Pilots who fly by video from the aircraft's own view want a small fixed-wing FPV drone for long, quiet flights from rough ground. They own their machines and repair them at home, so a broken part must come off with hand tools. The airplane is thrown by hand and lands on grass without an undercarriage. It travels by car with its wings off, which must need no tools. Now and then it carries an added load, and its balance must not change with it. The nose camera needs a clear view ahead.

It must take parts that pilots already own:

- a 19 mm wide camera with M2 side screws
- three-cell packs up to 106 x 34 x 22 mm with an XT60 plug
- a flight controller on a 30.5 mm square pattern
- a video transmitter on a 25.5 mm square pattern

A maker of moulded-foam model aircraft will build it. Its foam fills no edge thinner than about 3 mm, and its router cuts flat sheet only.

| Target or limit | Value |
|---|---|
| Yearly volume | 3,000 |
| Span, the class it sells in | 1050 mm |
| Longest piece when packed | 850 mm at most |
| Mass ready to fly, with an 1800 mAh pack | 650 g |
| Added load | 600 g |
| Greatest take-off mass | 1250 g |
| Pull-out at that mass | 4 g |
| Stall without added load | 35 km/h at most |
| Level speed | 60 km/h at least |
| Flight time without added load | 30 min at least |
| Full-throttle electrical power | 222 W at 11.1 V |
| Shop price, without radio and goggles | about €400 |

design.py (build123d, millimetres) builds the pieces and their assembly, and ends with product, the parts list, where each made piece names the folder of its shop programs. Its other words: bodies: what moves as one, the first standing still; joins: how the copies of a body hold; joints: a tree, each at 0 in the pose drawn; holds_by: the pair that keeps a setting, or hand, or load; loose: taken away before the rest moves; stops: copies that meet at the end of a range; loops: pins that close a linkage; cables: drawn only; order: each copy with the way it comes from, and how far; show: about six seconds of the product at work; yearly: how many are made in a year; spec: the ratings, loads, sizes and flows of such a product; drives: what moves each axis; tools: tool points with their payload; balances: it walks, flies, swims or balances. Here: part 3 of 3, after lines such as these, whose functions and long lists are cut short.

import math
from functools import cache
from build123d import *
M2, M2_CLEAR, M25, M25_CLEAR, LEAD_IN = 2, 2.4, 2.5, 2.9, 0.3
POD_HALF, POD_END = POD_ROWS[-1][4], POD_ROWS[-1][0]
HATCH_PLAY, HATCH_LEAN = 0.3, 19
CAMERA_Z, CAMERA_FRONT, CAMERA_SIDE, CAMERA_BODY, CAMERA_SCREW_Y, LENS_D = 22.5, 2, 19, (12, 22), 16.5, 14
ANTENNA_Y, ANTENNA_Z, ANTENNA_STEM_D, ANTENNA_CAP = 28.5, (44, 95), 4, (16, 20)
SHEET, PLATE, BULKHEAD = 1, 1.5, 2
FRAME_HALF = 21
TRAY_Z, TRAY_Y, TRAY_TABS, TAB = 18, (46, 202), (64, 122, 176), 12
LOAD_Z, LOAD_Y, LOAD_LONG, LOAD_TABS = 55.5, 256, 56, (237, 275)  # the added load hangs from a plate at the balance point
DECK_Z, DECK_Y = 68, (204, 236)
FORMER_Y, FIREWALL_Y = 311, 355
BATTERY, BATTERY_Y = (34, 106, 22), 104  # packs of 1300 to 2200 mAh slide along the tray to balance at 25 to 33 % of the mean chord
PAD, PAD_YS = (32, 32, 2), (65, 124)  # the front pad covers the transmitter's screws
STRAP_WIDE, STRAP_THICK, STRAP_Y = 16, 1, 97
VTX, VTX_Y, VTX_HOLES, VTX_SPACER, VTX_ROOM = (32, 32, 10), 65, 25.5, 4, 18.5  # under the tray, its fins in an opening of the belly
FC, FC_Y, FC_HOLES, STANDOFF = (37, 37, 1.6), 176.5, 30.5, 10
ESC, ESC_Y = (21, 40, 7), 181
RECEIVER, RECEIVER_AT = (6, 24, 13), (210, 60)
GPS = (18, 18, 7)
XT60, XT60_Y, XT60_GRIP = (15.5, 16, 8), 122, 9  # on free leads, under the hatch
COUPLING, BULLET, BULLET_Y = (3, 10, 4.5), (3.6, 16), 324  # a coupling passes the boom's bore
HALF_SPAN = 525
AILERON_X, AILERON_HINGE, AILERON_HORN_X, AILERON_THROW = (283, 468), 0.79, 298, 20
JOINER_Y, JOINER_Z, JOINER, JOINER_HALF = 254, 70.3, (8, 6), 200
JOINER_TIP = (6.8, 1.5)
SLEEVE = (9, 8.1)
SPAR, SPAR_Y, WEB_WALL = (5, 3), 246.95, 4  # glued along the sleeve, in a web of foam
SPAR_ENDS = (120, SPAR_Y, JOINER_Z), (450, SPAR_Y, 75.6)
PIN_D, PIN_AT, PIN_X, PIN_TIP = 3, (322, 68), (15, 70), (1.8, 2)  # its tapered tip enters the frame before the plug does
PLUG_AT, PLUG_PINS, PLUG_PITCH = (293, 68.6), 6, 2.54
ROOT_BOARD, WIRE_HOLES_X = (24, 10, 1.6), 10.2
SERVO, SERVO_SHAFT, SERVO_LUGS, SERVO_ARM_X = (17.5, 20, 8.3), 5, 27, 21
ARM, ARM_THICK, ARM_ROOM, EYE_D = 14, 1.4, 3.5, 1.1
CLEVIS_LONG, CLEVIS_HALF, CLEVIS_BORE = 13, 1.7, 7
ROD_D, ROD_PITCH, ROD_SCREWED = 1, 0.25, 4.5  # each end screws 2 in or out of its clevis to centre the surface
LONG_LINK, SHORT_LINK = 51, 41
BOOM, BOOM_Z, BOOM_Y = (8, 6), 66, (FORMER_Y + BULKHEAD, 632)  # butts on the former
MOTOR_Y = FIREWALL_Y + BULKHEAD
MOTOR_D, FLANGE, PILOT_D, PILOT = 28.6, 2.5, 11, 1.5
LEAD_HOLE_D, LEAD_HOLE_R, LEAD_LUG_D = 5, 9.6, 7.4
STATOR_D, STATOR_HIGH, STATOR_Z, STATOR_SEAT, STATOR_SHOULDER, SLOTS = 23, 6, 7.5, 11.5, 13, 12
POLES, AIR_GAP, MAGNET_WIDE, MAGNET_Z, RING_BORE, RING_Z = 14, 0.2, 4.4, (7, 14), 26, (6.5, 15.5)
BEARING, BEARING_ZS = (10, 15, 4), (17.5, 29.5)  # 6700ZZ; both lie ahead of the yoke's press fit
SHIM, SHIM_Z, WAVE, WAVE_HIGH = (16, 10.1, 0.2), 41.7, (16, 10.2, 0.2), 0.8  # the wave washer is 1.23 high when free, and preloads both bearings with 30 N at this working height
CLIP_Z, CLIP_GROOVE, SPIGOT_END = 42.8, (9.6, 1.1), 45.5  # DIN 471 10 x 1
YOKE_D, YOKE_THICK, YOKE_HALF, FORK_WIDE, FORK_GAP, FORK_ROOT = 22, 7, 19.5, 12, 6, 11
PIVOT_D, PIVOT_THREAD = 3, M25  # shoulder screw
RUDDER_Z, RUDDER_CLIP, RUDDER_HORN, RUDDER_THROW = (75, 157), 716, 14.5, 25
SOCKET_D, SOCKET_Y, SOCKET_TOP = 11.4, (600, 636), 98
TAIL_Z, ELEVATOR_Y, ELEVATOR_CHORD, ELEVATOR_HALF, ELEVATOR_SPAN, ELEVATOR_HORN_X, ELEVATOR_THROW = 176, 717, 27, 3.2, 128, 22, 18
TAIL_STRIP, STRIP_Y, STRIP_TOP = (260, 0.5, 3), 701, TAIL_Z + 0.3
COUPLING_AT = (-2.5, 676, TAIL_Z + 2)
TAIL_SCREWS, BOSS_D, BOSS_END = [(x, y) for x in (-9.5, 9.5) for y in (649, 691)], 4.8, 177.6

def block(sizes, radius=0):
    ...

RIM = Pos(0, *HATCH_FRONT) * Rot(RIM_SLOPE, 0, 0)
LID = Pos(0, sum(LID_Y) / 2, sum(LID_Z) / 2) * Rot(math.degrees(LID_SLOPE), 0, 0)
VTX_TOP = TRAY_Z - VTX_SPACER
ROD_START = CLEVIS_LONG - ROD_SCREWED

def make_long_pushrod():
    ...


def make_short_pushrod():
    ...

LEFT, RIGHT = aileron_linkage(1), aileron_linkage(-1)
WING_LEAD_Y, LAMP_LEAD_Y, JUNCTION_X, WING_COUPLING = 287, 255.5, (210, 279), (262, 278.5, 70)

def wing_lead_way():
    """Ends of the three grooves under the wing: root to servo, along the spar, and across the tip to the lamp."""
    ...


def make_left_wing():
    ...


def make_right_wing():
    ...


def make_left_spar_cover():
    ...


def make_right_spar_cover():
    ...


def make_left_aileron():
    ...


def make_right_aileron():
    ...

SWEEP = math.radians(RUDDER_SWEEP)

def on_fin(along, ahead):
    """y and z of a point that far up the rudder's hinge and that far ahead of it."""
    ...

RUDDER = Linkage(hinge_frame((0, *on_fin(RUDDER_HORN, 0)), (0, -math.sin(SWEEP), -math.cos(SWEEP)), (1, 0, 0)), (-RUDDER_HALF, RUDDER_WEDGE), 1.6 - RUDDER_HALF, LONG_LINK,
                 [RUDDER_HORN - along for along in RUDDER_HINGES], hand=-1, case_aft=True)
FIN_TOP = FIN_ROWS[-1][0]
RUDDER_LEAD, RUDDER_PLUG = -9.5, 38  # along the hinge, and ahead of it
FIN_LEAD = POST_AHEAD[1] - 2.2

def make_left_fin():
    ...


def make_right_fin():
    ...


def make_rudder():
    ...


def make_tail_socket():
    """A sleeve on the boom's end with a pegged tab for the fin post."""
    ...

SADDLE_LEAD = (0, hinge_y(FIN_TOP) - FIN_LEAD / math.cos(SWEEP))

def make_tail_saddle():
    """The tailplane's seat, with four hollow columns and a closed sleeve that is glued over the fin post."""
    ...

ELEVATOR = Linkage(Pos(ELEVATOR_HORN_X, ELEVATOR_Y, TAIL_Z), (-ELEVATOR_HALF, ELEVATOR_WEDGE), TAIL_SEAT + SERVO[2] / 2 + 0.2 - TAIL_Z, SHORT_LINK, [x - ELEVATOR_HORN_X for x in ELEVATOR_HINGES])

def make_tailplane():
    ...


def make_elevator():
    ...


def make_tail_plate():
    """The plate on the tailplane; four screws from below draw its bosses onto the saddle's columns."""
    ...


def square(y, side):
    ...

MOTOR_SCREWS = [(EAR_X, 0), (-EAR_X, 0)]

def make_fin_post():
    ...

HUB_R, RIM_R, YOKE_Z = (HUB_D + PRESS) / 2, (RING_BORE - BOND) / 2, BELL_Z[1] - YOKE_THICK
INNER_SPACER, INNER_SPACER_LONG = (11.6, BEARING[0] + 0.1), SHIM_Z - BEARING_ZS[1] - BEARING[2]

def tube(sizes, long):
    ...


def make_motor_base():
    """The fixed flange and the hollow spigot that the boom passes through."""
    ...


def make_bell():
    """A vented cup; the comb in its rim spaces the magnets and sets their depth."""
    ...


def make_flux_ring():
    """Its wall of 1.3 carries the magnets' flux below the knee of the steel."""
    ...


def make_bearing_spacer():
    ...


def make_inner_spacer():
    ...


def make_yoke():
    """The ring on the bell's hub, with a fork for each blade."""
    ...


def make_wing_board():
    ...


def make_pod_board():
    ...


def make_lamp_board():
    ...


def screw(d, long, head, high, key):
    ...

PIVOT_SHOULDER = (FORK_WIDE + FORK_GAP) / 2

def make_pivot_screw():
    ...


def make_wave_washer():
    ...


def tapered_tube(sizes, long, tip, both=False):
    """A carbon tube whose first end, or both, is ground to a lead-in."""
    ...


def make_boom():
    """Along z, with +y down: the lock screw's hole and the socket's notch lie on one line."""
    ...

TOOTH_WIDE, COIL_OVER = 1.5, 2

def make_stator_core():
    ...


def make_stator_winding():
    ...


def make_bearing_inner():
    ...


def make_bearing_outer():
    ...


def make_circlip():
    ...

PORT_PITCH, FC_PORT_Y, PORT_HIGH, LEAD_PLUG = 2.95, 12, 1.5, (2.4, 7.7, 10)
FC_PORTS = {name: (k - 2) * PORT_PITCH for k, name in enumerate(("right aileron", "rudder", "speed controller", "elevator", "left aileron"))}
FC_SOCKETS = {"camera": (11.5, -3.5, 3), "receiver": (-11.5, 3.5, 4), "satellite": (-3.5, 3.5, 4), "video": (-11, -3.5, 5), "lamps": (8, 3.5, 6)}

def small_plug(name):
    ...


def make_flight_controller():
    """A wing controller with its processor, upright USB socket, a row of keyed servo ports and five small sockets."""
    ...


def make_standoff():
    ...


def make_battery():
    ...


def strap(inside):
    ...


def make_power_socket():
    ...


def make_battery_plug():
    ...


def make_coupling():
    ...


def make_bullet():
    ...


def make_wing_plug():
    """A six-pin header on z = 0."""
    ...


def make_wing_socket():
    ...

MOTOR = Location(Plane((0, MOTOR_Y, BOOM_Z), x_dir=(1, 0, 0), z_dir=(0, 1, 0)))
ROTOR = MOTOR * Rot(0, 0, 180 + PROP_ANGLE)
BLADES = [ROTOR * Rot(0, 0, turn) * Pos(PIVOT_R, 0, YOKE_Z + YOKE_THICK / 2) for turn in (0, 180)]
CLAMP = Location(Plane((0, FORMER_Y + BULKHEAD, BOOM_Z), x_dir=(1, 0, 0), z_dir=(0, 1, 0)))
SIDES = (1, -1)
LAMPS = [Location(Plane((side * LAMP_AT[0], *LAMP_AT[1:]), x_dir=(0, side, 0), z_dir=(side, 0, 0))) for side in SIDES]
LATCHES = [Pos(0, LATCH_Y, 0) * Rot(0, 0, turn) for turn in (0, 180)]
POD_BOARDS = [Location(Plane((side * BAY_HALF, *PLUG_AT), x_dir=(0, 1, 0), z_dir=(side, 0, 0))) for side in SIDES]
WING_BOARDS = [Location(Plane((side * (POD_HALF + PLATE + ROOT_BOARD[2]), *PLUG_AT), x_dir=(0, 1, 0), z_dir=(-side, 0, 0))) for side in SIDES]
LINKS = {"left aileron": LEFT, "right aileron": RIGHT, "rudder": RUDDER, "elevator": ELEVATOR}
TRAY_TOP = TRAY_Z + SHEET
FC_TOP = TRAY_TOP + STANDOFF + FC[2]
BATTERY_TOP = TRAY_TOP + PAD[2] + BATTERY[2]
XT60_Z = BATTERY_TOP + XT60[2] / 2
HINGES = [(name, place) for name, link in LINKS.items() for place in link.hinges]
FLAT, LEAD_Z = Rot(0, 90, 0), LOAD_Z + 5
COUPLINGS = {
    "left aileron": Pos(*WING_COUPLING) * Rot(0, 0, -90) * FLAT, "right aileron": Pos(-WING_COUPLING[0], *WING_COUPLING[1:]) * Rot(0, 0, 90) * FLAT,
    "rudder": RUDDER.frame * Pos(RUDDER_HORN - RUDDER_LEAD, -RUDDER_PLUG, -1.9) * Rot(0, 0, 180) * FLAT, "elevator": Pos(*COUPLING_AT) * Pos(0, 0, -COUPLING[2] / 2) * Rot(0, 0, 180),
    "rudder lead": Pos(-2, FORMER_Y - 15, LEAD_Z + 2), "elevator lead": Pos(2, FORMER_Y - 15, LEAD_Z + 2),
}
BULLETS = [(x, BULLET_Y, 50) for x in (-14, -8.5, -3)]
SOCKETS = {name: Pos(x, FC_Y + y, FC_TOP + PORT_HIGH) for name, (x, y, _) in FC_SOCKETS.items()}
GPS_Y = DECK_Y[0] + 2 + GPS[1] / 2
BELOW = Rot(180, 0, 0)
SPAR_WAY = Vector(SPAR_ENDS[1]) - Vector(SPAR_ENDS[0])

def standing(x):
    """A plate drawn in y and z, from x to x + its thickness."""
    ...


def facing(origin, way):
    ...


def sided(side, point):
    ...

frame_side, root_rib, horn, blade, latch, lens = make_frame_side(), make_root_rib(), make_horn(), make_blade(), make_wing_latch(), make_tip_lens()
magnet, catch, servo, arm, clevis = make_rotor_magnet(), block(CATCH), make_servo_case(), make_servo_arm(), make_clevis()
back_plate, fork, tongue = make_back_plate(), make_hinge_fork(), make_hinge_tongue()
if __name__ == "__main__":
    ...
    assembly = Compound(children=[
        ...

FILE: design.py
        *[Pos(x, y, TRAY_TOP) * make_standoff() for x, y in square(FC_Y, FC_HOLES)],  # Standoff
        *[Pos(x, y, z) * turn * screw(3, 5, 5.7, 1.65, 2) for z, turn in ((TRAY_Z, BELOW), (FC_TOP, Location())) for x, y in square(FC_Y, FC_HOLES)],  # Standoff screw
        Pos(0, FC_Y, TRAY_TOP + STANDOFF) * make_flight_controller(),  # Flight controller-1
        *[Pos(x, FC_Y + FC_PORT_Y, FC_TOP + PORT_HIGH) * block(LEAD_PLUG, 0.5) for x in FC_PORTS.values()],  # Lead plug
        SOCKETS["camera"] * block(small_plug("camera"), 0.3),  # Camera plug-1
        *[SOCKETS[name] * block(small_plug(name), 0.3) for name in ("receiver", "satellite")],  # Serial plug
        SOCKETS["video"] * block(small_plug("video"), 0.3),  # Video plug-1
        SOCKETS["lamps"] * block(small_plug("lamps"), 0.3),  # Lamp plug-1
        Pos(0, ESC_Y, TRAY_TOP) * block(ESC, 2),  # Speed controller-1
        *[facing(place, (0, 1, 0)) * make_bullet() for place in BULLETS],  # Motor plug
        Pos(RECEIVER[0] / 2 - FRAME_HALF, RECEIVER_AT[0], RECEIVER_AT[1] - RECEIVER[2] / 2) * block(RECEIVER, 0.5),  # Receiver-1
        Pos(0, GPS_Y, DECK_Z + SHEET) * block(GPS, 1.5),  # Satellite receiver-1
        *[Pos(0, y, TRAY_TOP) * block(PAD, 2) for y in PAD_YS],  # Battery pad
        Pos(0, BATTERY_Y, TRAY_TOP + PAD[2]) * make_battery(),  # Battery-1
        Pos(0, STRAP_Y, TRAY_Z) * strap(BATTERY_TOP - TRAY_Z),  # Battery strap-1
        Pos(0, XT60_Y, XT60_Z) * make_power_socket(),  # Power socket-1
        Pos(0, XT60_Y, XT60_Z) * make_battery_plug(),  # Battery plug-1
        *[place * make_pod_board() for place in POD_BOARDS],  # Pod board
        *[place * Pos(0, 0, ROOT_BOARD[2]) * make_wing_socket() for place in POD_BOARDS],  # Wing socket
        MOTOR * make_motor_base(),  # Motor base-1
        *[MOTOR * Pos(x, y, FLANGE) * screw(2.5, 6, 4.5, 2.5, 2) for x, y in MOTOR_SCREWS],  # Motor screw
        MOTOR * Pos(0, LEAD_HOLE_R, 0) * tube((LEAD_HOLE_D + 0.2, LEAD_HOLE_D - 1), FLANGE + 1),  # Lead bush-1
        MOTOR * Pos(0, 0, STATOR_Z) * make_stator_core(),  # Stator-1
        MOTOR * Pos(0, 0, STATOR_Z) * make_stator_winding(),  # Stator winding-1
        ROTOR * make_bell(),  # Bell-1
        ROTOR * Pos(0, 0, RING_Z[0]) * make_flux_ring(),  # Flux ring-1
        *[ROTOR * Rot(0, 0, 360 * k / POLES) * Pos(0, 0, MAGNET_Z[0]) * magnet for k in range(POLES)],  # Rotor magnet
        *[MOTOR * Pos(0, 0, z) * make_bearing_inner() for z in BEARING_ZS],  # Bearing inner ring
        *[ROTOR * Pos(0, 0, z) * make_bearing_outer() for z in BEARING_ZS],  # Bearing outer ring
        ROTOR * Pos(0, 0, BEARING_ZS[0] + BEARING[2]) * make_bearing_spacer(),  # Bearing spacer-1
        MOTOR * Pos(0, 0, SHIM_Z - INNER_SPACER_LONG) * make_inner_spacer(),  # Inner spacer-1
        *[MOTOR * Pos(0, 0, z) * tube(SHIM[:2], SHIM[2]) for z in (SHIM_Z, SHIM_Z + SHIM[2] + WAVE_HIGH)],  # Shim
        MOTOR * Pos(0, 0, SHIM_Z + SHIM[2]) * make_wave_washer(),  # Wave washer-1
        MOTOR * Pos(0, 0, CLIP_Z + CLIP_GROOVE[1] - 1) * make_circlip(),  # Circlip-1
        ROTOR * Pos(0, 0, YOKE_Z) * make_yoke(),  # Yoke-1
        *[place * blade for place in BLADES],  # Blade
        *[place * Pos(0, FORK_WIDE / 2, 0) * Rot(-90, 0, 0) * make_pivot_screw() for place in BLADES],  # Pivot screw
        CLAMP * make_boom(),  # Boom-1
        facing((-JOINER_HALF, JOINER_Y, JOINER_Z), (1, 0, 0)) * tapered_tube(JOINER, 2 * JOINER_HALF, JOINER_TIP, both=True),  # Joiner-1
        Location() * make_left_wing(),  # Left wing-1
        Location() * make_right_wing(),  # Right wing-1
        Location() * make_left_spar_cover(),  # Left spar cover-1
        Location() * make_right_spar_cover(),  # Right spar cover-1
        *[facing((side * (POD_HALF + PLATE), JOINER_Y, JOINER_Z), (side, 0, 0)) * tube(SLEEVE, JOINER_HALF - POD_HALF - PLATE) for side in SIDES],  # Spar sleeve
        *[facing(sided(side, SPAR_ENDS[0]), sided(side, SPAR_WAY)) * tube(SPAR, SPAR_WAY.length) for side in SIDES],  # Outer spar
        *[facing((side * PIN_X[0], *PIN_AT), (side, 0, 0)) * tapered_tube((PIN_D, 1.5), PIN_X[1] - PIN_X[0], PIN_TIP) for side in SIDES],  # Wing pin
        *[standing(x) * root_rib for x in (POD_HALF, -POD_HALF - PLATE)],  # Root rib
        *[place * make_wing_board() for place in WING_BOARDS],  # Wing board
        *[place * Pos(0, 0, ROOT_BOARD[2]) * make_wing_plug() for place in WING_BOARDS],  # Wing plug
        *[place * latch for place in LATCHES],  # Wing latch
        *[place * make_lamp_board() for place in LAMPS],  # Lamp board
        *[place * lens for place in LAMPS],  # Tip lens
        Location() * make_left_aileron(),  # Left aileron-1
        Location() * make_right_aileron(),  # Right aileron-1
        Location() * make_tail_socket(),  # Tail socket-1
        standing(-PLATE) * make_fin_post(),  # Fin post-1
        Location() * make_left_fin(),  # Left fin-1
        Location() * make_right_fin(),  # Right fin-1
        Location() * make_rudder(),  # Rudder-1
        Location() * make_tail_saddle(),  # Tail saddle-1
        Location() * make_tailplane(),  # Tailplane-1
        Pos(0, STRIP_Y, STRIP_TOP) * BELOW * block(TAIL_STRIP),  # Tail strip-1
        *[place * make_coupling() for place in COUPLINGS.values()],  # Lead coupling
        Location() * make_tail_plate(),  # Tail plate-1
        *[Pos(x, y, FIN_TOP) * BELOW * screw(2.2, 16, 4.2, 1.8, 1.5) for x, y in TAIL_SCREWS],  # Tail screw
        Location() * make_elevator(),  # Elevator-1
        *[link.servo * servo for link in LINKS.values()],  # Servo
        *[link.arm * arm for link in LINKS.values()],  # Servo arm
        *[link.horn * horn for link in LINKS.values()],  # Horn
        *[link.back_plate * back_plate for link in LINKS.values()],  # Back plate
        *[place * fork for _, place in HINGES],  # Hinge fork
        *[place * tongue for _, place in HINGES],  # Hinge tongue
        *[place * clevis for link in LINKS.values() for place in link.clevises],  # Clevis
        *[link.clevis * make_long_pushrod() for link in (LEFT, RIGHT, RUDDER)],  # Long pushrod
        ELEVATOR.clevis * make_short_pushrod(),  # Short pushrod-1
    ])


def at(place, x=0, y=0, z=0):
    return [round(v, 3) for v in (place * Pos(x, y, z)).position]


def way(place, x=0, y=0, z=0):
    return [round(v, 5) for v in (place * Pos(x, y, z)).position - place.position]


def copies(name, count, first=1):
    return [f"{name}-{k}" for k in range(first, first + count)]


def put(names, source=None, travel=20, **more):
    return {"put": [names] if isinstance(names, str) else names, **({"from": list(source), "travel": travel} if source else {}), **more}


def made(name, material, finish, **more):
    return {name: {"folder": name.lower().replace(" ", "_"), "material": material, "finish": finish, **more}}


def foam(name):
    return made(name, "foam", "#e4ecf5 plastic")


def bought(name, sold_as, material, finish, grams, **more):
    return {name: {"bought": sold_as, "material": material, "finish": finish, "grams": grams, **more}}


def tapped(d, pitch, start, end):
    return {"male": False, "d": d, "pitch": pitch, "from": list(start), "to": list(end)}


def threaded(d, pitch, start, end):
    return {**tapped(d, pitch, start, end), "male": True}


def pushrod_piece(name, link):
    ends = ((-ROD_START, -1), (ROD_START - link, 1))
    return made(name, "stainless steel 304", "stainless steel", threads=[threaded(ROD_D, ROD_PITCH, (0, y, 0), (0, y + inward * CLEVIS_BORE, 0)) for y, inward in ends])


def lead(d, colour, *points):
    return {"d": d, "finish": f"{colour} plastic", "through": [["airframe", list(point), list(heading)] for point, heading in points]}


AFT, FORE, ABOVE, UNDER, PORT, STARBOARD = (0, 1, 0), (0, -1, 0), (0, 0, 1), (0, 0, -1), (1, 0, 0), (-1, 0, 0)
ORANGE, CARBON, BLACK = "#e2481c plastic", "#1c1c1e plastic", "black plastic"
LAMINATE = "phenolic laminate"
SERVO_NAME, BEARING_NAME = "digital micro servo 4.3 g, 5 V 0.5 A, 0.08 N m, with arm", "ball bearing 6700ZZ 10 x 15 x 4, oiled for high speed"
HINGE_NAME = "barbed nylon pin hinge 2 x 20"
STATOR_NAME, CAMERA_NAME = "wound brushless motor stator 2306, 12 slots, 1650 KV, 11.1 V 20 A, 25 A for 10 s", "FPV micro camera 19 x 19 x 20, 5 V 1 W"

# Surface, pushrod, what carries servo and hinges, throw each way
SURFACES = {
    "left aileron": ("Left aileron-1", "Long pushrod-1", "Left wing-1", AILERON_THROW),
    "right aileron": ("Right aileron-1", "Long pushrod-2", "Right wing-1", AILERON_THROW),
    "rudder": ("Rudder-1", "Long pushrod-3", "Right fin-1", RUDDER_THROW),
    "elevator": ("Elevator-1", "Short pushrod-1", "Tailplane-1", ELEVATOR_THROW),
}
CONTROLS = [(k, name, LINKS[name], *SURFACES[name]) for k, name in enumerate(LINKS, 1)]
TRAVEL = {name: [link.servo_angle(end * throw) for end in (-1, 1)] for _, name, link, *_, throw in CONTROLS}
HINGE_NUMBERS = {name: [n for n, (owner, _) in enumerate(HINGES, 1) if owner == name] for name in LINKS}
SMALL_PLUGS = ["Camera plug-1", "Serial plug-1", "Serial plug-2", "Video plug-1", "Lamp plug-1"]


def surface_group(k):
    """One surface with its horn and hinges."""
    _, name, link, surface, *_ = CONTROLS[k - 1]
    return {"group": name, "steps": [put(surface), put(f"Horn-{k}", way(link.horn, z=-1), 10), put(f"Back plate-{k}", way(link.horn, z=1), 6),
                                     *(put([f"Hinge fork-{n}", f"Hinge tongue-{n}"], way(link.hinges[0], y=-1), 12) for n in HINGE_NUMBERS[name])]}


def hinging(k):
    _, name, link, *_ = CONTROLS[k - 1]
    return [surface_group(k), put(f"@{name}", way(link.hinges[0], y=1), 45)]


def rigging(k):
    """A rod is screwed to length between its clevises, which spring over the horn and the servo's arm."""
    _, name, link, _, wire, *_ = CONTROLS[k - 1]
    return [{"group": f"{name} rod", "steps": [put(wire), *(put(clevis, way(place, y=1), 6) for clevis, place in zip(copies("Clevis", 2, 2 * k - 1), link.clevises))]}, put(f"@{name} rod", way(link.frame, z=-1), 8)]


def servo_step(k):
    return put([f"Servo-{k}", f"Servo arm-{k}"], way(CONTROLS[k - 1][2].frame, z=-1), 25)


def wing_group(k, side, wing):
    inboard, outboard = (-side, 0, 0), (side, 0, 0)
    return {"group": wing.lower(), "steps": [
        put(f"{wing}-1"), put(f"Outer spar-{k}", UNDER), put(f"Spar sleeve-{k}", UNDER),
        {"group": f"rib {k}", "steps": [put(f"Wing board-{k}"), put(f"Wing plug-{k}", inboard, 6), put(f"Root rib-{k}", inboard, 12)]},
        put(f"@rib {k}", inboard, 10), put(f"Wing pin-{k}", inboard, 40), put(f"Wing latch-{k}", ABOVE), servo_step(k), put(f"Lead coupling-{k}", UNDER),
        put(wing.replace("wing", "spar cover-1"), way(CONTROLS[k - 1][2].frame, z=-1), 25), put(f"Lamp board-{k}", outboard), put(f"Tip lens-{k}", outboard), *hinging(k), *rigging(k)]}


def port(name):
    """Where a lead leaves its plug on the flight controller."""
    if name in SOCKETS:
        return at(SOCKETS[name], z=small_plug(name)[2]), ABOVE
    return (FC_PORTS[name], FC_Y + FC_PORT_Y, FC_TOP + PORT_HIGH + LEAD_PLUG[2]), ABOVE


def over_load(x):
    """Leads keep clear of the load bay, over its plate."""
    return [((x, LOAD_Y + end * (LOAD_LONG / 2 + 1), LEAD_Z), AFT) for end in (-1, 1)]


def servo_inlet(link, along=-6):
    return at(link.servo, -SERVO_ARM_X, along), way(link.servo, x=1)


def coupling_end(name, end):
    return at(COUPLINGS[name], y=end * COUPLING[1] / 2), way(COUPLINGS[name], y=1)


def through_hatch(name, *moves):
    """A unit that is put into the closed pod; the moves lead from its place to under the hatch."""
    return {"put": [name] if isinstance(name, str) else name, "path": [*map(list, moves), [0, 0, 90]]}


def wing_leads(side, name, board):
    out = (side, 0, 0)
    (root, junction), (start, _), (bend, tip) = wing_lead_way()
    y, z = PLUG_AT
    wing_x, tip_way = POD_HALF + PLATE + ROOT_BOARD[2], sided(side, Vector(tip) - Vector(bend))
    return [
        lead(1, "orange", port(name), ((side * 9, FC_REAR + 10, LEAD_Z - 2), (0, 3, 1)), over_load(side * 11)[0], ((side * 11, y - WIRE_HOLES_X - 16, LEAD_Z), AFT), (at(board, -WIRE_HOLES_X), out)),
        lead(1, "white", port("lamps"), ((side * 12, FC_REAR, LEAD_Z + 1), AFT), *over_load(side * 13), (at(board, WIRE_HOLES_X), out)),
        lead(1, "orange", ((side * wing_x, y - WIRE_HOLES_X, z), out), (sided(side, (POD_HALF + 16, WING_LEAD_Y - 0.7, root[2])), out), (sided(side, (JUNCTION_X[0], WING_LEAD_Y - 0.7, junction[2])), out), coupling_end(name, -1)),
        lead(1, "orange", coupling_end(name, 1), servo_inlet(LINKS[name], -3)),
        lead(1, "white", ((side * wing_x, y + WIRE_HOLES_X, z), out), (sided(side, (POD_HALF + 9, y + 3, z - 1)), FORE), (sided(side, (POD_HALF + 16, WING_LEAD_Y + 0.7, root[2])), out),
             (sided(side, (JUNCTION_X[0], WING_LEAD_Y + 0.7, junction[2] - 1.2)), out), (sided(side, (JUNCTION_X[0] + 25, 270, 70)), (side, -1, 0)), (sided(side, start), out),
             (sided(side, Vector(bend) + (Vector(start) - Vector(bend)) * 0.03), out), (sided(side, Vector(bend) + (Vector(tip) - Vector(bend)) * 0.1), tip_way),
             (sided(side, Vector(tip) + (Vector(bend) - Vector(tip)) * (2 / (tip[0] - bend[0]))), tip_way)),
    ]


def tail_leads(name, side, *onward):
    """From the controller to a coupling over the belly lid, and on through the boom to a second coupling beside the servo."""
    x = side * 0.8
    return [lead(1, "orange", port(name), ((side * 2.5, FC_REAR + 12, LEAD_Z), AFT), *over_load(side * 2), coupling_end(f"{name} lead", -1)),
            lead(1, "orange", coupling_end(f"{name} lead", 1), ((x, FORMER_Y, BOOM_Z), AFT), ((x, SOCKET_Y[1] + 1, BOOM_Z), AFT), *onward, coupling_end(name, -1))]


def phase_leads(k):
    """From the speed controller to a plug in the air exit, and on through the bush to the winding."""
    (x, y, z), (across, up) = BULLETS[k], ((-0.9, 0.52), (0, -1.04), (0.9, 0.52))[k]
    lane, bush = 2 * k - 8.5, BOOM_Z - LEAD_HOLE_R + up
    return [lead(1.8, "black", ((2 * k - 2, ESC_REAR, ESC_Z), AFT), ((lane + 3, ESC_REAR + 13, 40), ABOVE), *over_load(lane), ((x, FORMER_Y - 1, z + 1), (0, 5, -1)), ((x, y, z), AFT)),
            lead(1.8, "black", ((x, y + BULLET[1], z), AFT), ((across, FIREWALL_Y, bush), AFT), ((across, MOTOR_Y + STATOR_Z - COIL_OVER, bush), AFT))]


def along_battery(side):
    x = side * (FRAME_HALF - 1.5)
    return [((x, FC_Y - 22, 36), FORE), ((x, TRAY_Y[0] + 12, 27), FORE)]


UP_FIN, FORWARD_ON_FIN = (0, math.sin(SWEEP), math.cos(SWEEP)), (0, -math.cos(SWEEP), math.sin(SWEEP))
POLARITY, XT60_POLE, POWER_PAD_X = ((1, "red"), (-1, "black")), 3.6, 9.8
ESC_Z, ESC_REAR, VTX_LEAD_Z, FC_REAR = TRAY_TOP + ESC[2] / 2, ESC_Y + ESC[1] / 2, VTX_TOP - 1.5, FC_Y + FC[1] / 2
HATCH_WAY = way(Rot(-HATCH_LEAN, 0, 0), z=1)  # up and aft, past the antenna

product = {
    "name": "Airplane, 1050 mm",
    "yearly": 3000,
    "pieces": {
        **foam("Left pod"), **foam("Right pod"), **foam("Hatch"), **foam("Belly lid"), **foam("Left wing"), **foam("Right wing"), **foam("Left aileron"), **foam("Right aileron"),
        **foam("Left spar cover"), **foam("Right spar cover"), **foam("Left fin"), **foam("Right fin"), **foam("Rudder"), **foam("Tailplane"), **foam("Elevator"),
        **made("Louvred cover", "ASA", ORANGE), **made("Bezel", "ASA", ORANGE), **made("Wing latch", "ASA", ORANGE), **made("Tail plate", "ASA", ORANGE),
        **made("Tip lens", "PC", "#2a2d33 plastic"), **made("Horn", "PA6", "white plastic"), **made("Back plate", "PA6", "white plastic"), **made("Blade", "PA6-GF30", "#26272a plastic"),
        **made("Tail socket", "PA6", "white plastic"), **made("Tail saddle", "PA6", "white plastic"),
        **made("Frame side", LAMINATE, CARBON), **made("Tray", LAMINATE, CARBON), **made("Load plate", LAMINATE, CARBON), **made("Deck", LAMINATE, CARBON), **made("Former", LAMINATE, CARBON),
        **made("Firewall", LAMINATE, CARBON), **made("Root rib", LAMINATE, CARBON), **made("Fin post", LAMINATE, CARBON),
        **made("Boom clamp", "aluminium 6061-T6", "aluminium"), **made("Motor base", "aluminium 7075-T6", "#59606e anodised aluminium"), **made("Bell", "aluminium 7075-T6", "#59606e anodised aluminium"),
        **made("Yoke", "aluminium 7075-T6", "#59606e anodised aluminium"), **made("Bearing spacer", "aluminium 6061-T6", "aluminium"), **made("Inner spacer", "aluminium 6061-T6", "aluminium"),
        **made("Flux ring", "free-cutting steel 11SMnPb30", "blackened steel"),
        **pushrod_piece("Long pushrod", LONG_LINK), **pushrod_piece("Short pushrod", SHORT_LINK),
        **made("Pod board", "FR4", "green plastic"), **made("Wing board", "FR4", "green plastic"), **made("Lamp board", "FR4", "white plastic"),
        **bought("Boom", "carbon fibre tube 8 x 6 x 319, roll-wrapped and ground, cut, drilled and notched to order", "carbon fibre", CARBON, 10.9), **bought("Joiner", "carbon fibre tube 8 x 6 x 400, ground, with tapered ends", "carbon fibre", CARBON, 13.6),
        **bought("Spar sleeve", "telescoping carbon fibre tube 9 x 8.1 x 163.5", "carbon fibre", CARBON, 3.1), **bought("Outer spar", "carbon fibre tube 5 x 3 x 330", "carbon fibre", CARBON, 6.4),
        **bought("Wing pin", "carbon fibre tube 3 x 1.5 x 55, with a tapered end", "carbon fibre", CARBON, 0.4), **bought("Tail strip", "carbon fibre strip 3 x 0.5 x 260", "carbon fibre", CARBON, 0.6),
        **bought("Lead coupling", "keyed wire-to-wire connector, 3 pins at 1.0, 1 A, mated", "nylon", "white plastic", 0.15),
        **bought("Motor plug", "gold bullet connector 2 mm, 25 A, mated and sleeved", "brass", BLACK, 0.5),
        **bought("Hinge fork", HINGE_NAME, "nylon", "white plastic", 0.04), **bought("Hinge tongue", HINGE_NAME, "nylon", "white plastic", 0.03),
        **bought("Stator", STATOR_NAME, "electrical steel", "dark grey paint", 8.2), **bought("Stator winding", STATOR_NAME, "copper", "copper", 7),
        **bought("Rotor magnet", "arc magnet N52SH 26 x 23.4 x 7, 4.4 wide", "neodymium", "nickel", 0.3),
        **bought("Bearing inner ring", BEARING_NAME, "bearing steel", "steel", 0.8), **bought("Bearing outer ring", BEARING_NAME, "bearing steel", "steel", 1.1),
        **bought("Lead bush", "silicone sleeve 5.2 x 4 x 3.5", "silicone", "black rubber", 0.04), **bought("Circlip", "shaft circlip DIN 471 10 x 1, groove 9.6 x 1.1", "spring steel", "blackened steel", 0.34, flexible=True),
        **bought("Shim", "shim ring DIN 988 10 x 16 x 0.2", "steel", "steel", 0.19), **bought("Wave washer", "wave spring washer 10 x 16 x 0.2, for 10 mm shaft, 30 N", "spring steel", "blackened steel", 0.19, flexible=True),
        **bought("Servo", SERVO_NAME, "PC-ABS", BLACK, 4), **bought("Servo arm", SERVO_NAME, "nylon", BLACK, 0.3),
        **bought("Clevis", "nylon snap clevis, tight on an M1 thread", "nylon", BLACK, 0.1, flexible=True, threads=[tapped(ROD_D, ROD_PITCH, (0, -CLEVIS_LONG, 0), (0, CLEVIS_BORE - CLEVIS_LONG, 0))]),
        **bought("Camera", CAMERA_NAME, "ABS", BLACK, 5.6, threads=[tapped(2, 0.4, *((side * x, CAMERA_SCREW_Y - CAMERA_FRONT, 0) for x in (CAMERA_SIDE / 2, 5))) for side in SIDES]),
        **bought("Camera glass", CAMERA_NAME, "glass", "#1f5a48 plastic", 0.3), **bought("Antenna", "5.8 GHz capped antenna, 51 mm", "ABS", BLACK, 4),
        **bought("Video transmitter", "video transmitter 5.8 GHz, 12 V 5 W, under 1 W until armed, 25.5 pattern", "aluminium", "dark grey paint", 20, threads=[tapped(M2, 0.4, (x, y, 0), (x, y, 5)) for x, y in square(0, VTX_HOLES)]),
        **bought("Transmitter spacer", "nylon spacer 4 x 2.2 x 4", "nylon", BLACK, 0.04), **bought("Transmitter screw", "wafer head screw M2 x 8 with a locking patch", "steel", "blackened steel", 0.2, threads=[threaded(M2, 0.4, (0, 0, 0), (0, 0, -8))]),
        **bought("Flight controller", "wing flight controller with gyro, accelerometer, barometer, analogue OSD, four switched lamp outputs, 30 A power board with current sensor, and short-circuit-proof 5 V 4 A regulator, 30.5 pattern", "FR4", "#1d3f73 plastic", 18),
        **bought("Standoff", "hexagon standoff M3 x 10, female-female, nylon", "nylon", BLACK, 0.22, threads=[tapped(3, 0.5, (0, 0, 0), (0, 0, STANDOFF))]),
        **bought("Standoff screw", "nylon button screw M3 x 5", "nylon", BLACK, 0.08, threads=[threaded(3, 0.5, (0, 0, 0), (0, 0, -5))]),
        **bought("Lead plug", "keyed servo plug, 3 pins at 2.54, 3 A", "nylon", BLACK, 0.4),
        **{f"{name} plug": {"bought": f"keyed plug, {FC_SOCKETS[socket][2]} pins at 1.0, 1 A", "material": "nylon", "finish": "white plastic", "grams": 0.08}
           for name, socket in (("Camera", "camera"), ("Serial", "receiver"), ("Video", "video"), ("Lamp", "lamps"))},
        **bought("Speed controller", "brushless speed controller 20 A, 30 A for 10 s, 2 to 3 cells, with brake, current limit and low-voltage cut-off", "FR4", "#30343a plastic", 20),
        **bought("Receiver", "radio receiver 2.4 GHz, 5 V 0.3 W", "ABS", BLACK, 4), **bought("Satellite receiver", "satellite receiver module 18 x 18, 5 V 0.2 W", "ceramic", "#b9a58a plastic", 6),
        **bought("Battery", "lithium polymer pack 3S 11.1 V 1800 mAh 30C with balance lead", "lithium polymer", "#2b4f9e plastic", 150),
        **bought("Battery pad", "self-adhesive non-slip pad 32 x 32 x 2", "foam rubber", "black rubber", 0.75),
        **bought("Battery strap", "hook-and-loop strap 16 x 200", "fabric", "black fabric", 2.5), **bought("Load strap", "hook-and-loop strap 16 x 200", "fabric", "black fabric", 2.5),
        **bought("Power socket", "XT60 connector, male, 30 A", "nylon", "yellow plastic", 3.5), **bought("Battery plug", "XT60 connector, female, 30 A", "nylon", "yellow plastic", 3.5),
        **bought("Wing plug", "gold-plated wing connector, 6 pins at 2.54, 3 A, plug", "brass", BLACK, 0.36), **bought("Wing socket", "gold-plated wing connector, 6 pins at 2.54, 3 A, socket", "phosphor bronze", BLACK, 0.26),
        **{f"{name} magnet": {"bought": "block magnet N42 10 x 4 x 2", "material": "neodymium", "finish": "nickel", "grams": 0.6} for name in ("Pod", "Hatch", "Lid")},
        **bought("Pivot screw", "shoulder screw 3 x 9, thread M2.5 x 3 with a locking patch", "steel", "blackened steel", 0.78, threads=[threaded(PIVOT_THREAD, 0.45, (0, 0, -PIVOT_SHOULDER), (0, 0, -FORK_WIDE))]),
        "Camera screw": {"bought": "ISO4762 M2x5"}, "Motor screw": {"bought": "ISO4762 M2.5x6"}, "Press nut": {"bought": "CLINCH M2.5"},
        "Clamp screw": {"bought": "ISO4762 M2.5x8"}, "Pinch screw": {"bought": "ISO4762 M2x12"}, "Lock screw": {"bought": "ISO4762 M2.5x5"}, "Tail screw": {"bought": "TAPPING 2.2x16"},
    },
    "bodies": {
        "airframe": ["Left pod-1"],  # with the wings, which unlatch for transport, and the tail, which comes off after two screws and two couplings
        "rotor": ["Bell-1", "Flux ring-1", "Yoke-1", "Bearing spacer-1", *copies("Rotor magnet", POLES), *copies("Bearing outer ring", 2), *copies("Pivot screw", 2)],
        "upper blade": ["Blade-1"], "lower blade": ["Blade-2"], "hatch": ["Hatch-1", *copies("Hatch magnet", 4)], "belly lid": ["Belly lid-1", *copies("Lid magnet", 2)],
        **{body: names for k, name, _, surface, wire, *_ in CONTROLS for body, names in (
            (name, [surface, f"Horn-{k}", f"Back plate-{k}", *(f"Hinge tongue-{n}" for n in HINGE_NUMBERS[name])]), (f"{name} arm", [f"Servo arm-{k}"]), (f"{name} rod", [wire, *copies("Clevis", 2, 2 * k - 1)]))},
    },
    "joins": [
        *([a, b, "glue"] for a, b in [
            ("Left pod-1", "Right pod-1"), ("Frame side-1", "Left pod-1"), ("Frame side-2", "Right pod-1"),
            *((piece, side) for piece in ("Tray-1", "Load plate-1", "Deck-1", "Former-1", "Firewall-1") for side in copies("Frame side", 2)),
            *((piece, half) for piece in ("Louvred cover-1", "Bezel-1", "Antenna-1", *copies("Pod magnet", 2, 5)) for half in ("Left pod-1", "Right pod-1")),
            *zip(copies("Pod magnet", 4), ["Left pod-1"] * 2 + ["Right pod-1"] * 2), *((piece, "Hatch-1") for piece in copies("Hatch magnet", 4)), *((piece, "Belly lid-1") for piece in copies("Lid magnet", 2)),
            # The inner rings' bond cures under the wave washer's preload
            *((piece, "Motor base-1") for piece in ("Stator-1", *copies("Bearing inner ring", 2))),
            *((piece, "Bell-1") for piece in ("Flux ring-1", *copies("Bearing outer ring", 2))), *((piece, "Flux ring-1") for piece in copies("Rotor magnet", POLES)),
            *((f"{piece}-{k}", wing) for k, wing in ((1, "Left wing-1"), (2, "Right wing-1")) for piece in ("Spar sleeve", "Outer spar", "Wing pin", "Root rib", "Wing latch", "Lamp board", "Tip lens")),
            # Root boards and latches are glued in a jig that locates on the joiner's and the pin's holes
            *((f"{a}-{k}", f"{b}-{k}") for k in (1, 2) for a, b in (("Wing board", "Root rib"), ("Pod board", "Frame side"), ("Wing pin", "Root rib"), ("Outer spar", "Spar sleeve"))),
            ("Left spar cover-1", "Left wing-1"), ("Right spar cover-1", "Right wing-1"),
            ("Tail socket-1", "Boom-1"), ("Fin post-1", "Tail socket-1"), ("Tail saddle-1", "Fin post-1"), ("Left fin-1", "Right fin-1"), ("Fin post-1", "Right fin-1"),
            *((piece, half) for piece in ("Boom-1", "Tail socket-1", "Tail saddle-1") for half in ("Left fin-1", "Right fin-1")), ("Tail plate-1", "Tailplane-1"), ("Tail strip-1", "Tailplane-1"),
            *(pair for k, _, _, surface, _, carrier, _ in CONTROLS for pair in ((f"Servo-{k}", carrier), (f"Horn-{k}", surface), (f"Back plate-{k}", surface))),
            *(pair for _, name, _, surface, _, carrier, _ in CONTROLS for n in HINGE_NUMBERS[name] for pair in ((f"Hinge fork-{n}", carrier), (f"Hinge tongue-{n}", surface))),
            *((f"Hinge fork-{n}", "Left fin-1") for n in HINGE_NUMBERS["rudder"]),
        ]),
        # Self-adhesive, or on double-sided tape that peels off
        *([a, b, "glue"] for a, b in [("Speed controller-1", "Tray-1"), ("Battery pad-1", "Tray-1"), ("Battery pad-2", "Tray-1"), ("Receiver-1", "Frame side-2"), ("Satellite receiver-1", "Deck-1")]),
        # Thread locker
        *([piece, into, "glue"] for piece, into in [*zip(copies("Motor screw", 2), copies("Press nut", 2)), *zip(copies("Clamp screw", 2), ["Boom clamp-1"] * 2)]),
        *([a, b, "press"] for a, b in [("Yoke-1", "Bell-1"), ("Lead bush-1", "Motor base-1"), *zip(copies("Press nut", 2), ["Firewall-1"] * 2)]),
        ["Battery plug-1", "Power socket-1", "press"], *([plug, "Flight controller-1", "press"] for plug in copies("Lead plug", len(FC_PORTS)) + SMALL_PLUGS),
        *([f"{a}-{k}", f"{b}-{k}", "solder"] for k in (1, 2) for a, b in (("Wing plug", "Wing board"), ("Wing socket", "Pod board"))),
        *([f"Wing latch-{k}", f"Frame side-{k}", "snap"] for k in (1, 2)),
        *([f"Back plate-{k}", f"Horn-{k}", "snap"] for k, *_ in CONTROLS),
        ["Boom clamp-1", "Boom-1", "clamp"], ["Circlip-1", "Motor base-1", "snap"],
        ["Battery strap-1", "Battery-1", "tie"], ["Battery strap-1", "Tray-1", "tie"], ["Load strap-1", "Load plate-1", "tie"],  # closed by hook and loop
    ],
    "joints": [
        {"name": "propeller", "type": "hinge", "on": "airframe", "moves": "rotor", "at": at(MOTOR, z=YOKE_Z), "axis": FORE},
        *({"name": f"{body} fold", "type": "hinge", "on": "rotor", "moves": body, "at": at(place), "axis": way(place, y=-1), "range": [0, 90], "holds_by": "load"} for body, place in zip(("upper blade", "lower blade"), BLADES)),
        {"name": "hatch", "type": "slide", "on": "airframe", "moves": "hatch", "at": at(RIM, y=70), "axis": HATCH_WAY, "range": [0, 40], "loose": True},  # four pairs of magnets keep it on
        {"name": "belly lid", "type": "slide", "on": "airframe", "moves": "belly lid", "at": at(LID), "axis": way(LID, z=-1), "range": [0, 15], "loose": True},  # two pairs of magnets keep it on
        *(joint for _, name, link, *_, throw in CONTROLS for joint in (
            {"name": f"{name} servo", "type": "hinge", "on": "airframe", "moves": f"{name} arm", "at": at(link.shaft), "axis": link.axis, "range": TRAVEL[name]},
            {"name": f"{name} rod", "type": "hinge", "on": f"{name} arm", "moves": f"{name} rod", "at": at(link.shaft, z=-ARM), "axis": link.axis},
            {"name": name, "type": "hinge", "on": "airframe", "moves": name, "at": at(link.frame), "axis": link.axis, "range": [-throw, throw]})),
    ],
    "loops": [{"between": [f"{name} rod", name], "at": at(link.clevis), "axis": link.axis} for name, link in LINKS.items()],
    "stops": [{"joint": f"{body} fold", "at": angle, "between": [f"Blade-{k}", "Yoke-1"]} for k, body in ((1, "upper blade"), (2, "lower blade")) for angle in (0, 90)],
    "drives": [
        {"joint": "propeller", "by": ["Stator-1", "Rotor magnet-1"], "rated": 0.11, "peak": 0.14, "speed": 18300 * 6},  # the speed without load; the propeller holds it to about 16,000 rpm at the rated torque
        *({"joint": f"{name} servo", "by": [f"Servo-{k}", f"Servo arm-{k}"], "rated": 0.05, "peak": 0.08, "speed": 600} for k, name, *_ in CONTROLS),
    ],
    "tools": [{"on": "Load plate-1", "at": [0, LOAD_Y, LOAD_Z], "payload_kg": 0.6}],  # strapped under the plate, through the belly lid; the bay takes 38 x 64 x 45
    "balances": True,
    # 11.1 V, 22 A (27 A for 10 s): battery, XT60 pair (the hard disconnect), flight controller's power board; from there the speed controller, and the video transmitter by the five-pin plug.
    # As in hobby flight packs, the battery has no fuse: the speed controller limits the current and cuts off at low voltage, and the pack is charged outside, by its balance lead.
    # 5 V, 4 A from the flight controller: four servos (0.5 A each) on servo ports, camera (three pins), receiver and satellite receiver (four pins each) and tip lamps (six pins, switched).
    # Video runs from the camera through the controller's OSD to the transmitter, which stays at low power until the airplane is armed.
    # Motor: three phase leads with bullet plugs, sensorless, braked electrically; its signal comes from the flight controller, which starts it 0.5 s after it feels the throw and stops it when disarmed or out of radio range.
    # Aileron servos and lamps: through the six-pin root plugs. Rudder and elevator servos: inside the boom. Each servo has a coupling beside it, and comes out with its lead.
    "cables": [
        *(cable for side, colour in POLARITY for x, pad in [(side * XT60_POLE, side * POWER_PAD_X)] for cable in (
            lead(3, colour, ((x, BATTERY_Y - BATTERY[1] / 2 + 8, BATTERY_TOP), (0, 1, 1)), ((x, STRAP_Y - 15, XT60_Z + 2), AFT), ((x, XT60_Y - XT60_GRIP, XT60_Z), AFT)),
            lead(3, colour, ((x, XT60_Y + XT60[1], XT60_Z), AFT), ((pad, FC_Y - 23, XT60_Z + 1), AFT), ((pad, FC_Y - 14, 39), UNDER), ((pad, FC_Y - 14, FC_TOP), UNDER)),
            lead(3, colour, ((pad, FC_REAR - 2, FC_TOP), ABOVE), ((pad, ESC_REAR + 1, 41), AFT), ((pad, ESC_REAR + 10, 31.5), UNDER), ((pad - side * 1.5, ESC_REAR, ESC_Z), FORE)))),
        lead(1, "white", port("speed controller"), ((0, FC_REAR - 1, 47), AFT), ((0, ESC_REAR - 2, 41), UNDER), ((0, ESC_REAR - 2, TRAY_TOP + ESC[2]), UNDER)),
        *(cable for k in range(3) for cable in phase_leads(k)),
        lead(1.2, "grey", port("video"), ((-15, FC_Y - 9, 43), (-1, -2, 0)), *along_battery(-1), ((-12.5, TRAY_Y[0] - 2.5, TRAY_Z), UNDER), ((-9, VTX_Y - VTX[1] / 2, VTX_LEAD_Z), AFT)),
        lead(1.2, "grey", port("camera"), ((15, FC_Y - 9, 43), (1, -2, 0)), *along_battery(1), ((11, TRAY_Y[0] - 4, 26), (-1, -2, 0)), ((6, CAMERA_BODY[1], CAMERA_Z + 2), FORE)),
        lead(1.2, "black", ((0, ANTENNA_Y, ANTENNA_Z[0]), UNDER), ((0, ANTENNA_Y + 4, 24), (0, 1, -3)), ((0, VTX_Y - VTX[1] / 2, VTX_LEAD_Z), AFT)),
        lead(1, "grey", port("receiver"), ((RECEIVER[0] / 2 - FRAME_HALF, RECEIVER_AT[0] - RECEIVER[1] / 2, RECEIVER_AT[1]), AFT)),
        lead(1, "grey", port("satellite"), ((-3, FC_REAR - 4, 57), (0, 1, 1)), ((0, GPS_Y - GPS[1] / 2, DECK_Z + 5), AFT)),
        *wing_leads(1, "left aileron", POD_BOARDS[0]), *wing_leads(-1, "right aileron", POD_BOARDS[1]),
        *tail_leads("rudder", -1, ((-1.8, SOCKET_Y[1] + 5.4, BOOM_Z + 4.4), ABOVE), ((-2.4, SOCKET_Y[1] + 1, BOOM_Z + 8.8), FORE), ((-2.4, *on_fin(RUDDER_LEAD, 22)), FORWARD_ON_FIN)),
        lead(1, "orange", coupling_end("rudder", 1), servo_inlet(RUDDER, 0)),
        *tail_leads("elevator", 1, ((0.3, SOCKET_Y[1] + 4, BOOM_Z + 3), ABOVE), ((0, *on_fin(-4, FIN_LEAD)), ABOVE), ((0, *on_fin(4, FIN_LEAD)), UP_FIN), ((0, SADDLE_LEAD[1], FIN_TOP), UP_FIN)),
        lead(1, "orange", coupling_end("elevator", 1), ((COUPLING_AT[0], COUPLING_AT[1] - 8, TAIL_Z - 2), (0, -3, -1)), servo_inlet(ELEVATOR, -13)),
    ],
    "order": [
        {"group": "motor", "steps": [
            put("Motor base-1"), put("Lead bush-1", FORE, 10), put(["Stator-1", "Stator winding-1"], AFT, 45),
            # The rotor is balanced in two planes with dabs of resin in its cup and yoke, and the blades are paired by weight
            {"group": "rotor", "steps": [
                put("Bell-1"), put("Yoke-1", AFT, 12), put(["Bearing inner ring-2", "Bearing outer ring-2"], FORE, 30), put("Bearing spacer-1", FORE, 25), put(["Bearing inner ring-1", "Bearing outer ring-1"], FORE, 15),
                put("Flux ring-1", FORE, 10), put(copies("Rotor magnet", POLES), FORE, 15)]},
            # The rear shim is picked from 0.1 to 0.5 thick, so that the wave washer stands 0.8 to 1 high
            put("@rotor", AFT, 45), put("Inner spacer-1", AFT, 14), put("Shim-1", AFT, 8), put("Wave washer-1", AFT, 8), put("Shim-2", AFT, 8), put("Circlip-1", AFT, 8)]},
        {"group": "tailplane", "steps": [put("Tailplane-1"), put("Tail plate-1", ABOVE), put(["Tail strip-1", "Lead coupling-4"], UNDER), servo_step(4), *hinging(4), *rigging(4)]},
        # Both tail leads are drawn through the boom and laid in the open fin
        {"group": "tail", "steps": [
            put("Tail socket-1"), put("Boom-1", FORE, 45), put("Fin post-1", STARBOARD, 10), put("Tail saddle-1", ABOVE), put("Lead coupling-3", STARBOARD), put("Right fin-1", STARBOARD),
            surface_group(3), {"put": ["@rudder"], "path": [[3, 0, 0], [0, 90, 0]]}, put("Left fin-1", PORT), servo_step(3), *rigging(3), put("@tailplane", ABOVE, 30), put(copies("Tail screw", 4), UNDER, 20)]},
        {"group": "former", "steps": [put("Former-1"), put("Boom clamp-1", AFT, 10), put(copies("Clamp screw", 2), FORE, 12)]},
        {"group": "firewall", "steps": [put("Firewall-1"), put(copies("Press nut", 2), FORE, 5)]},
        # The electrics are soldered, plugged and tried on the open frame
        {"group": "tray", "steps": [
            put("Tray-1"), put(["Speed controller-1", *copies("Standoff", 4)], ABOVE, 15), put(copies("Standoff screw", 4), UNDER, 10), put("Flight controller-1", ABOVE, 10), put(copies("Standoff screw", 4, 5), ABOVE, 10),
            put(copies("Transmitter spacer", 4), UNDER, 10), put("Video transmitter-1", UNDER, 10), put(copies("Transmitter screw", 4), ABOVE, 12), put(copies("Battery pad", 2), ABOVE, 10), put("Battery strap-1", in_place="threaded")]},
        {"group": "load plate", "steps": [put("Load plate-1"), put("Load strap-1", in_place="threaded")]},
        *({"group": f"side {k}", "steps": [put(f"Pod board-{k}"), put(f"Wing socket-{k}", (side, 0, 0), 6), put(f"Frame side-{k}", (-side, 0, 0), 6)]} for k, side in enumerate(SIDES, 1)),
        put("@side 2"), *(put(piece, PORT, 50) for piece in ("Receiver-1", "@tray", "@load plate", "@former", "@firewall", "Deck-1")), put("@side 1", PORT, 30),
        # The boom lines up motor and clamp before the frame's glue sets and the clamp's screws are tightened
        put("@motor", AFT, 10), put(copies("Motor screw", 2), AFT, 45), put("@tail", AFT, 110), put("Lock screw-1", UNDER, 50), put("Pinch screw-1", UNDER, 50),
        put("Satellite receiver-1", ABOVE), put(copies("Lead plug", len(FC_PORTS)) + SMALL_PLUGS, ABOVE, 10), put([*copies("Lead coupling", 2, 5), *copies("Motor plug", 3)], ABOVE, 8),
        put("Right pod-1", STARBOARD, 50), put("Left pod-1", PORT, 50),
        put("Bezel-1", FORE, 30), put(copies("Pod magnet", 4), way(RIM, z=1), 10), put(copies("Pod magnet", 2, 5), way(LID, z=-1), 10), put("Louvred cover-1", ABOVE), put("Antenna-1", ABOVE, 25),
        {"group": "camera", "steps": [put(["Camera-1", "Camera glass-1"]), put("Camera screw-1", PORT, 10), put("Camera screw-2", STARBOARD, 10)]},
        through_hatch("@camera", (0, 23, 0), (0, 0, 8.4), (0, 32, 0)),
        *(step for k, place in enumerate(BLADES, 1) for step in (put(f"Blade-{k}", way(place, x=1), 12), put(f"Pivot screw-{k}", way(place, y=1), 14))),
        put("Joiner-1", PORT, 260), wing_group(1, 1, "Left wing"), wing_group(2, -1, "Right wing"), put("@left wing", PORT, 190), put("@right wing", STARBOARD, 190),
        put("Battery-1", ABOVE, 80), put("Power socket-1", ABOVE, 40), through_hatch("Battery plug-1", (0, -7.8, 0)),
        {"group": "belly lid", "steps": [put("Belly lid-1"), put(copies("Lid magnet", 2), way(LID, z=1), 10)]}, put("@belly lid", way(LID, z=-1), 15),
        {"group": "hatch", "steps": [put("Hatch-1"), put(copies("Hatch magnet", 4), way(RIM, z=-1), 10)]}, put("@hatch", HATCH_WAY, 45),
    ],
    "show": [
        {"light": True, "seconds": 0.3},
        {"move": {"left aileron servo": TRAVEL["left aileron"][1], "right aileron servo": TRAVEL["right aileron"][0], "rudder servo": TRAVEL["rudder"][1]}, "seconds": 0.8},
        {"move": {"left aileron servo": TRAVEL["left aileron"][0], "right aileron servo": TRAVEL["right aileron"][1], "rudder servo": TRAVEL["rudder"][0], "elevator servo": TRAVEL["elevator"][0]}, "seconds": 1},
        {"move": {"left aileron servo": 0, "right aileron servo": 0, "rudder servo": 0, "elevator servo": TRAVEL["elevator"][1], "propeller": 720}, "seconds": 1.2, "steady": True},
        {"move": {"elevator servo": 0, "propeller": 2160}, "seconds": 1.6, "steady": True},
        {"move": {"upper blade fold": 90, "lower blade fold": 90}, "seconds": 0.8},
        {"move": {"upper blade fold": 0, "lower blade fold": 0}, "seconds": 0.6},
    ],
    "spec": {"size": [2 * HALF_SPAN, 745, 185], "grams": 650, "volts": 11.1, "watts": 222,
             # 4 g at the greatest take-off mass of 1250 g, on both wings at once; full thrust; the largest battery with the electrics, and the added load, each at 4 g
             "loads": [*({"on": f"{wing} wing-1", "newtons": 24, "way": ABOVE, "at": [side * 255, JOINER_Y, 78]} for side, wing in zip(SIDES, ("Left", "Right"))), {"on": "Yoke-1", "newtons": 8, "way": FORE},
                       {"on": "Tray-1", "newtons": 9, "way": UNDER}, {"on": "Load plate-1", "newtons": 24, "way": UNDER}]},
}
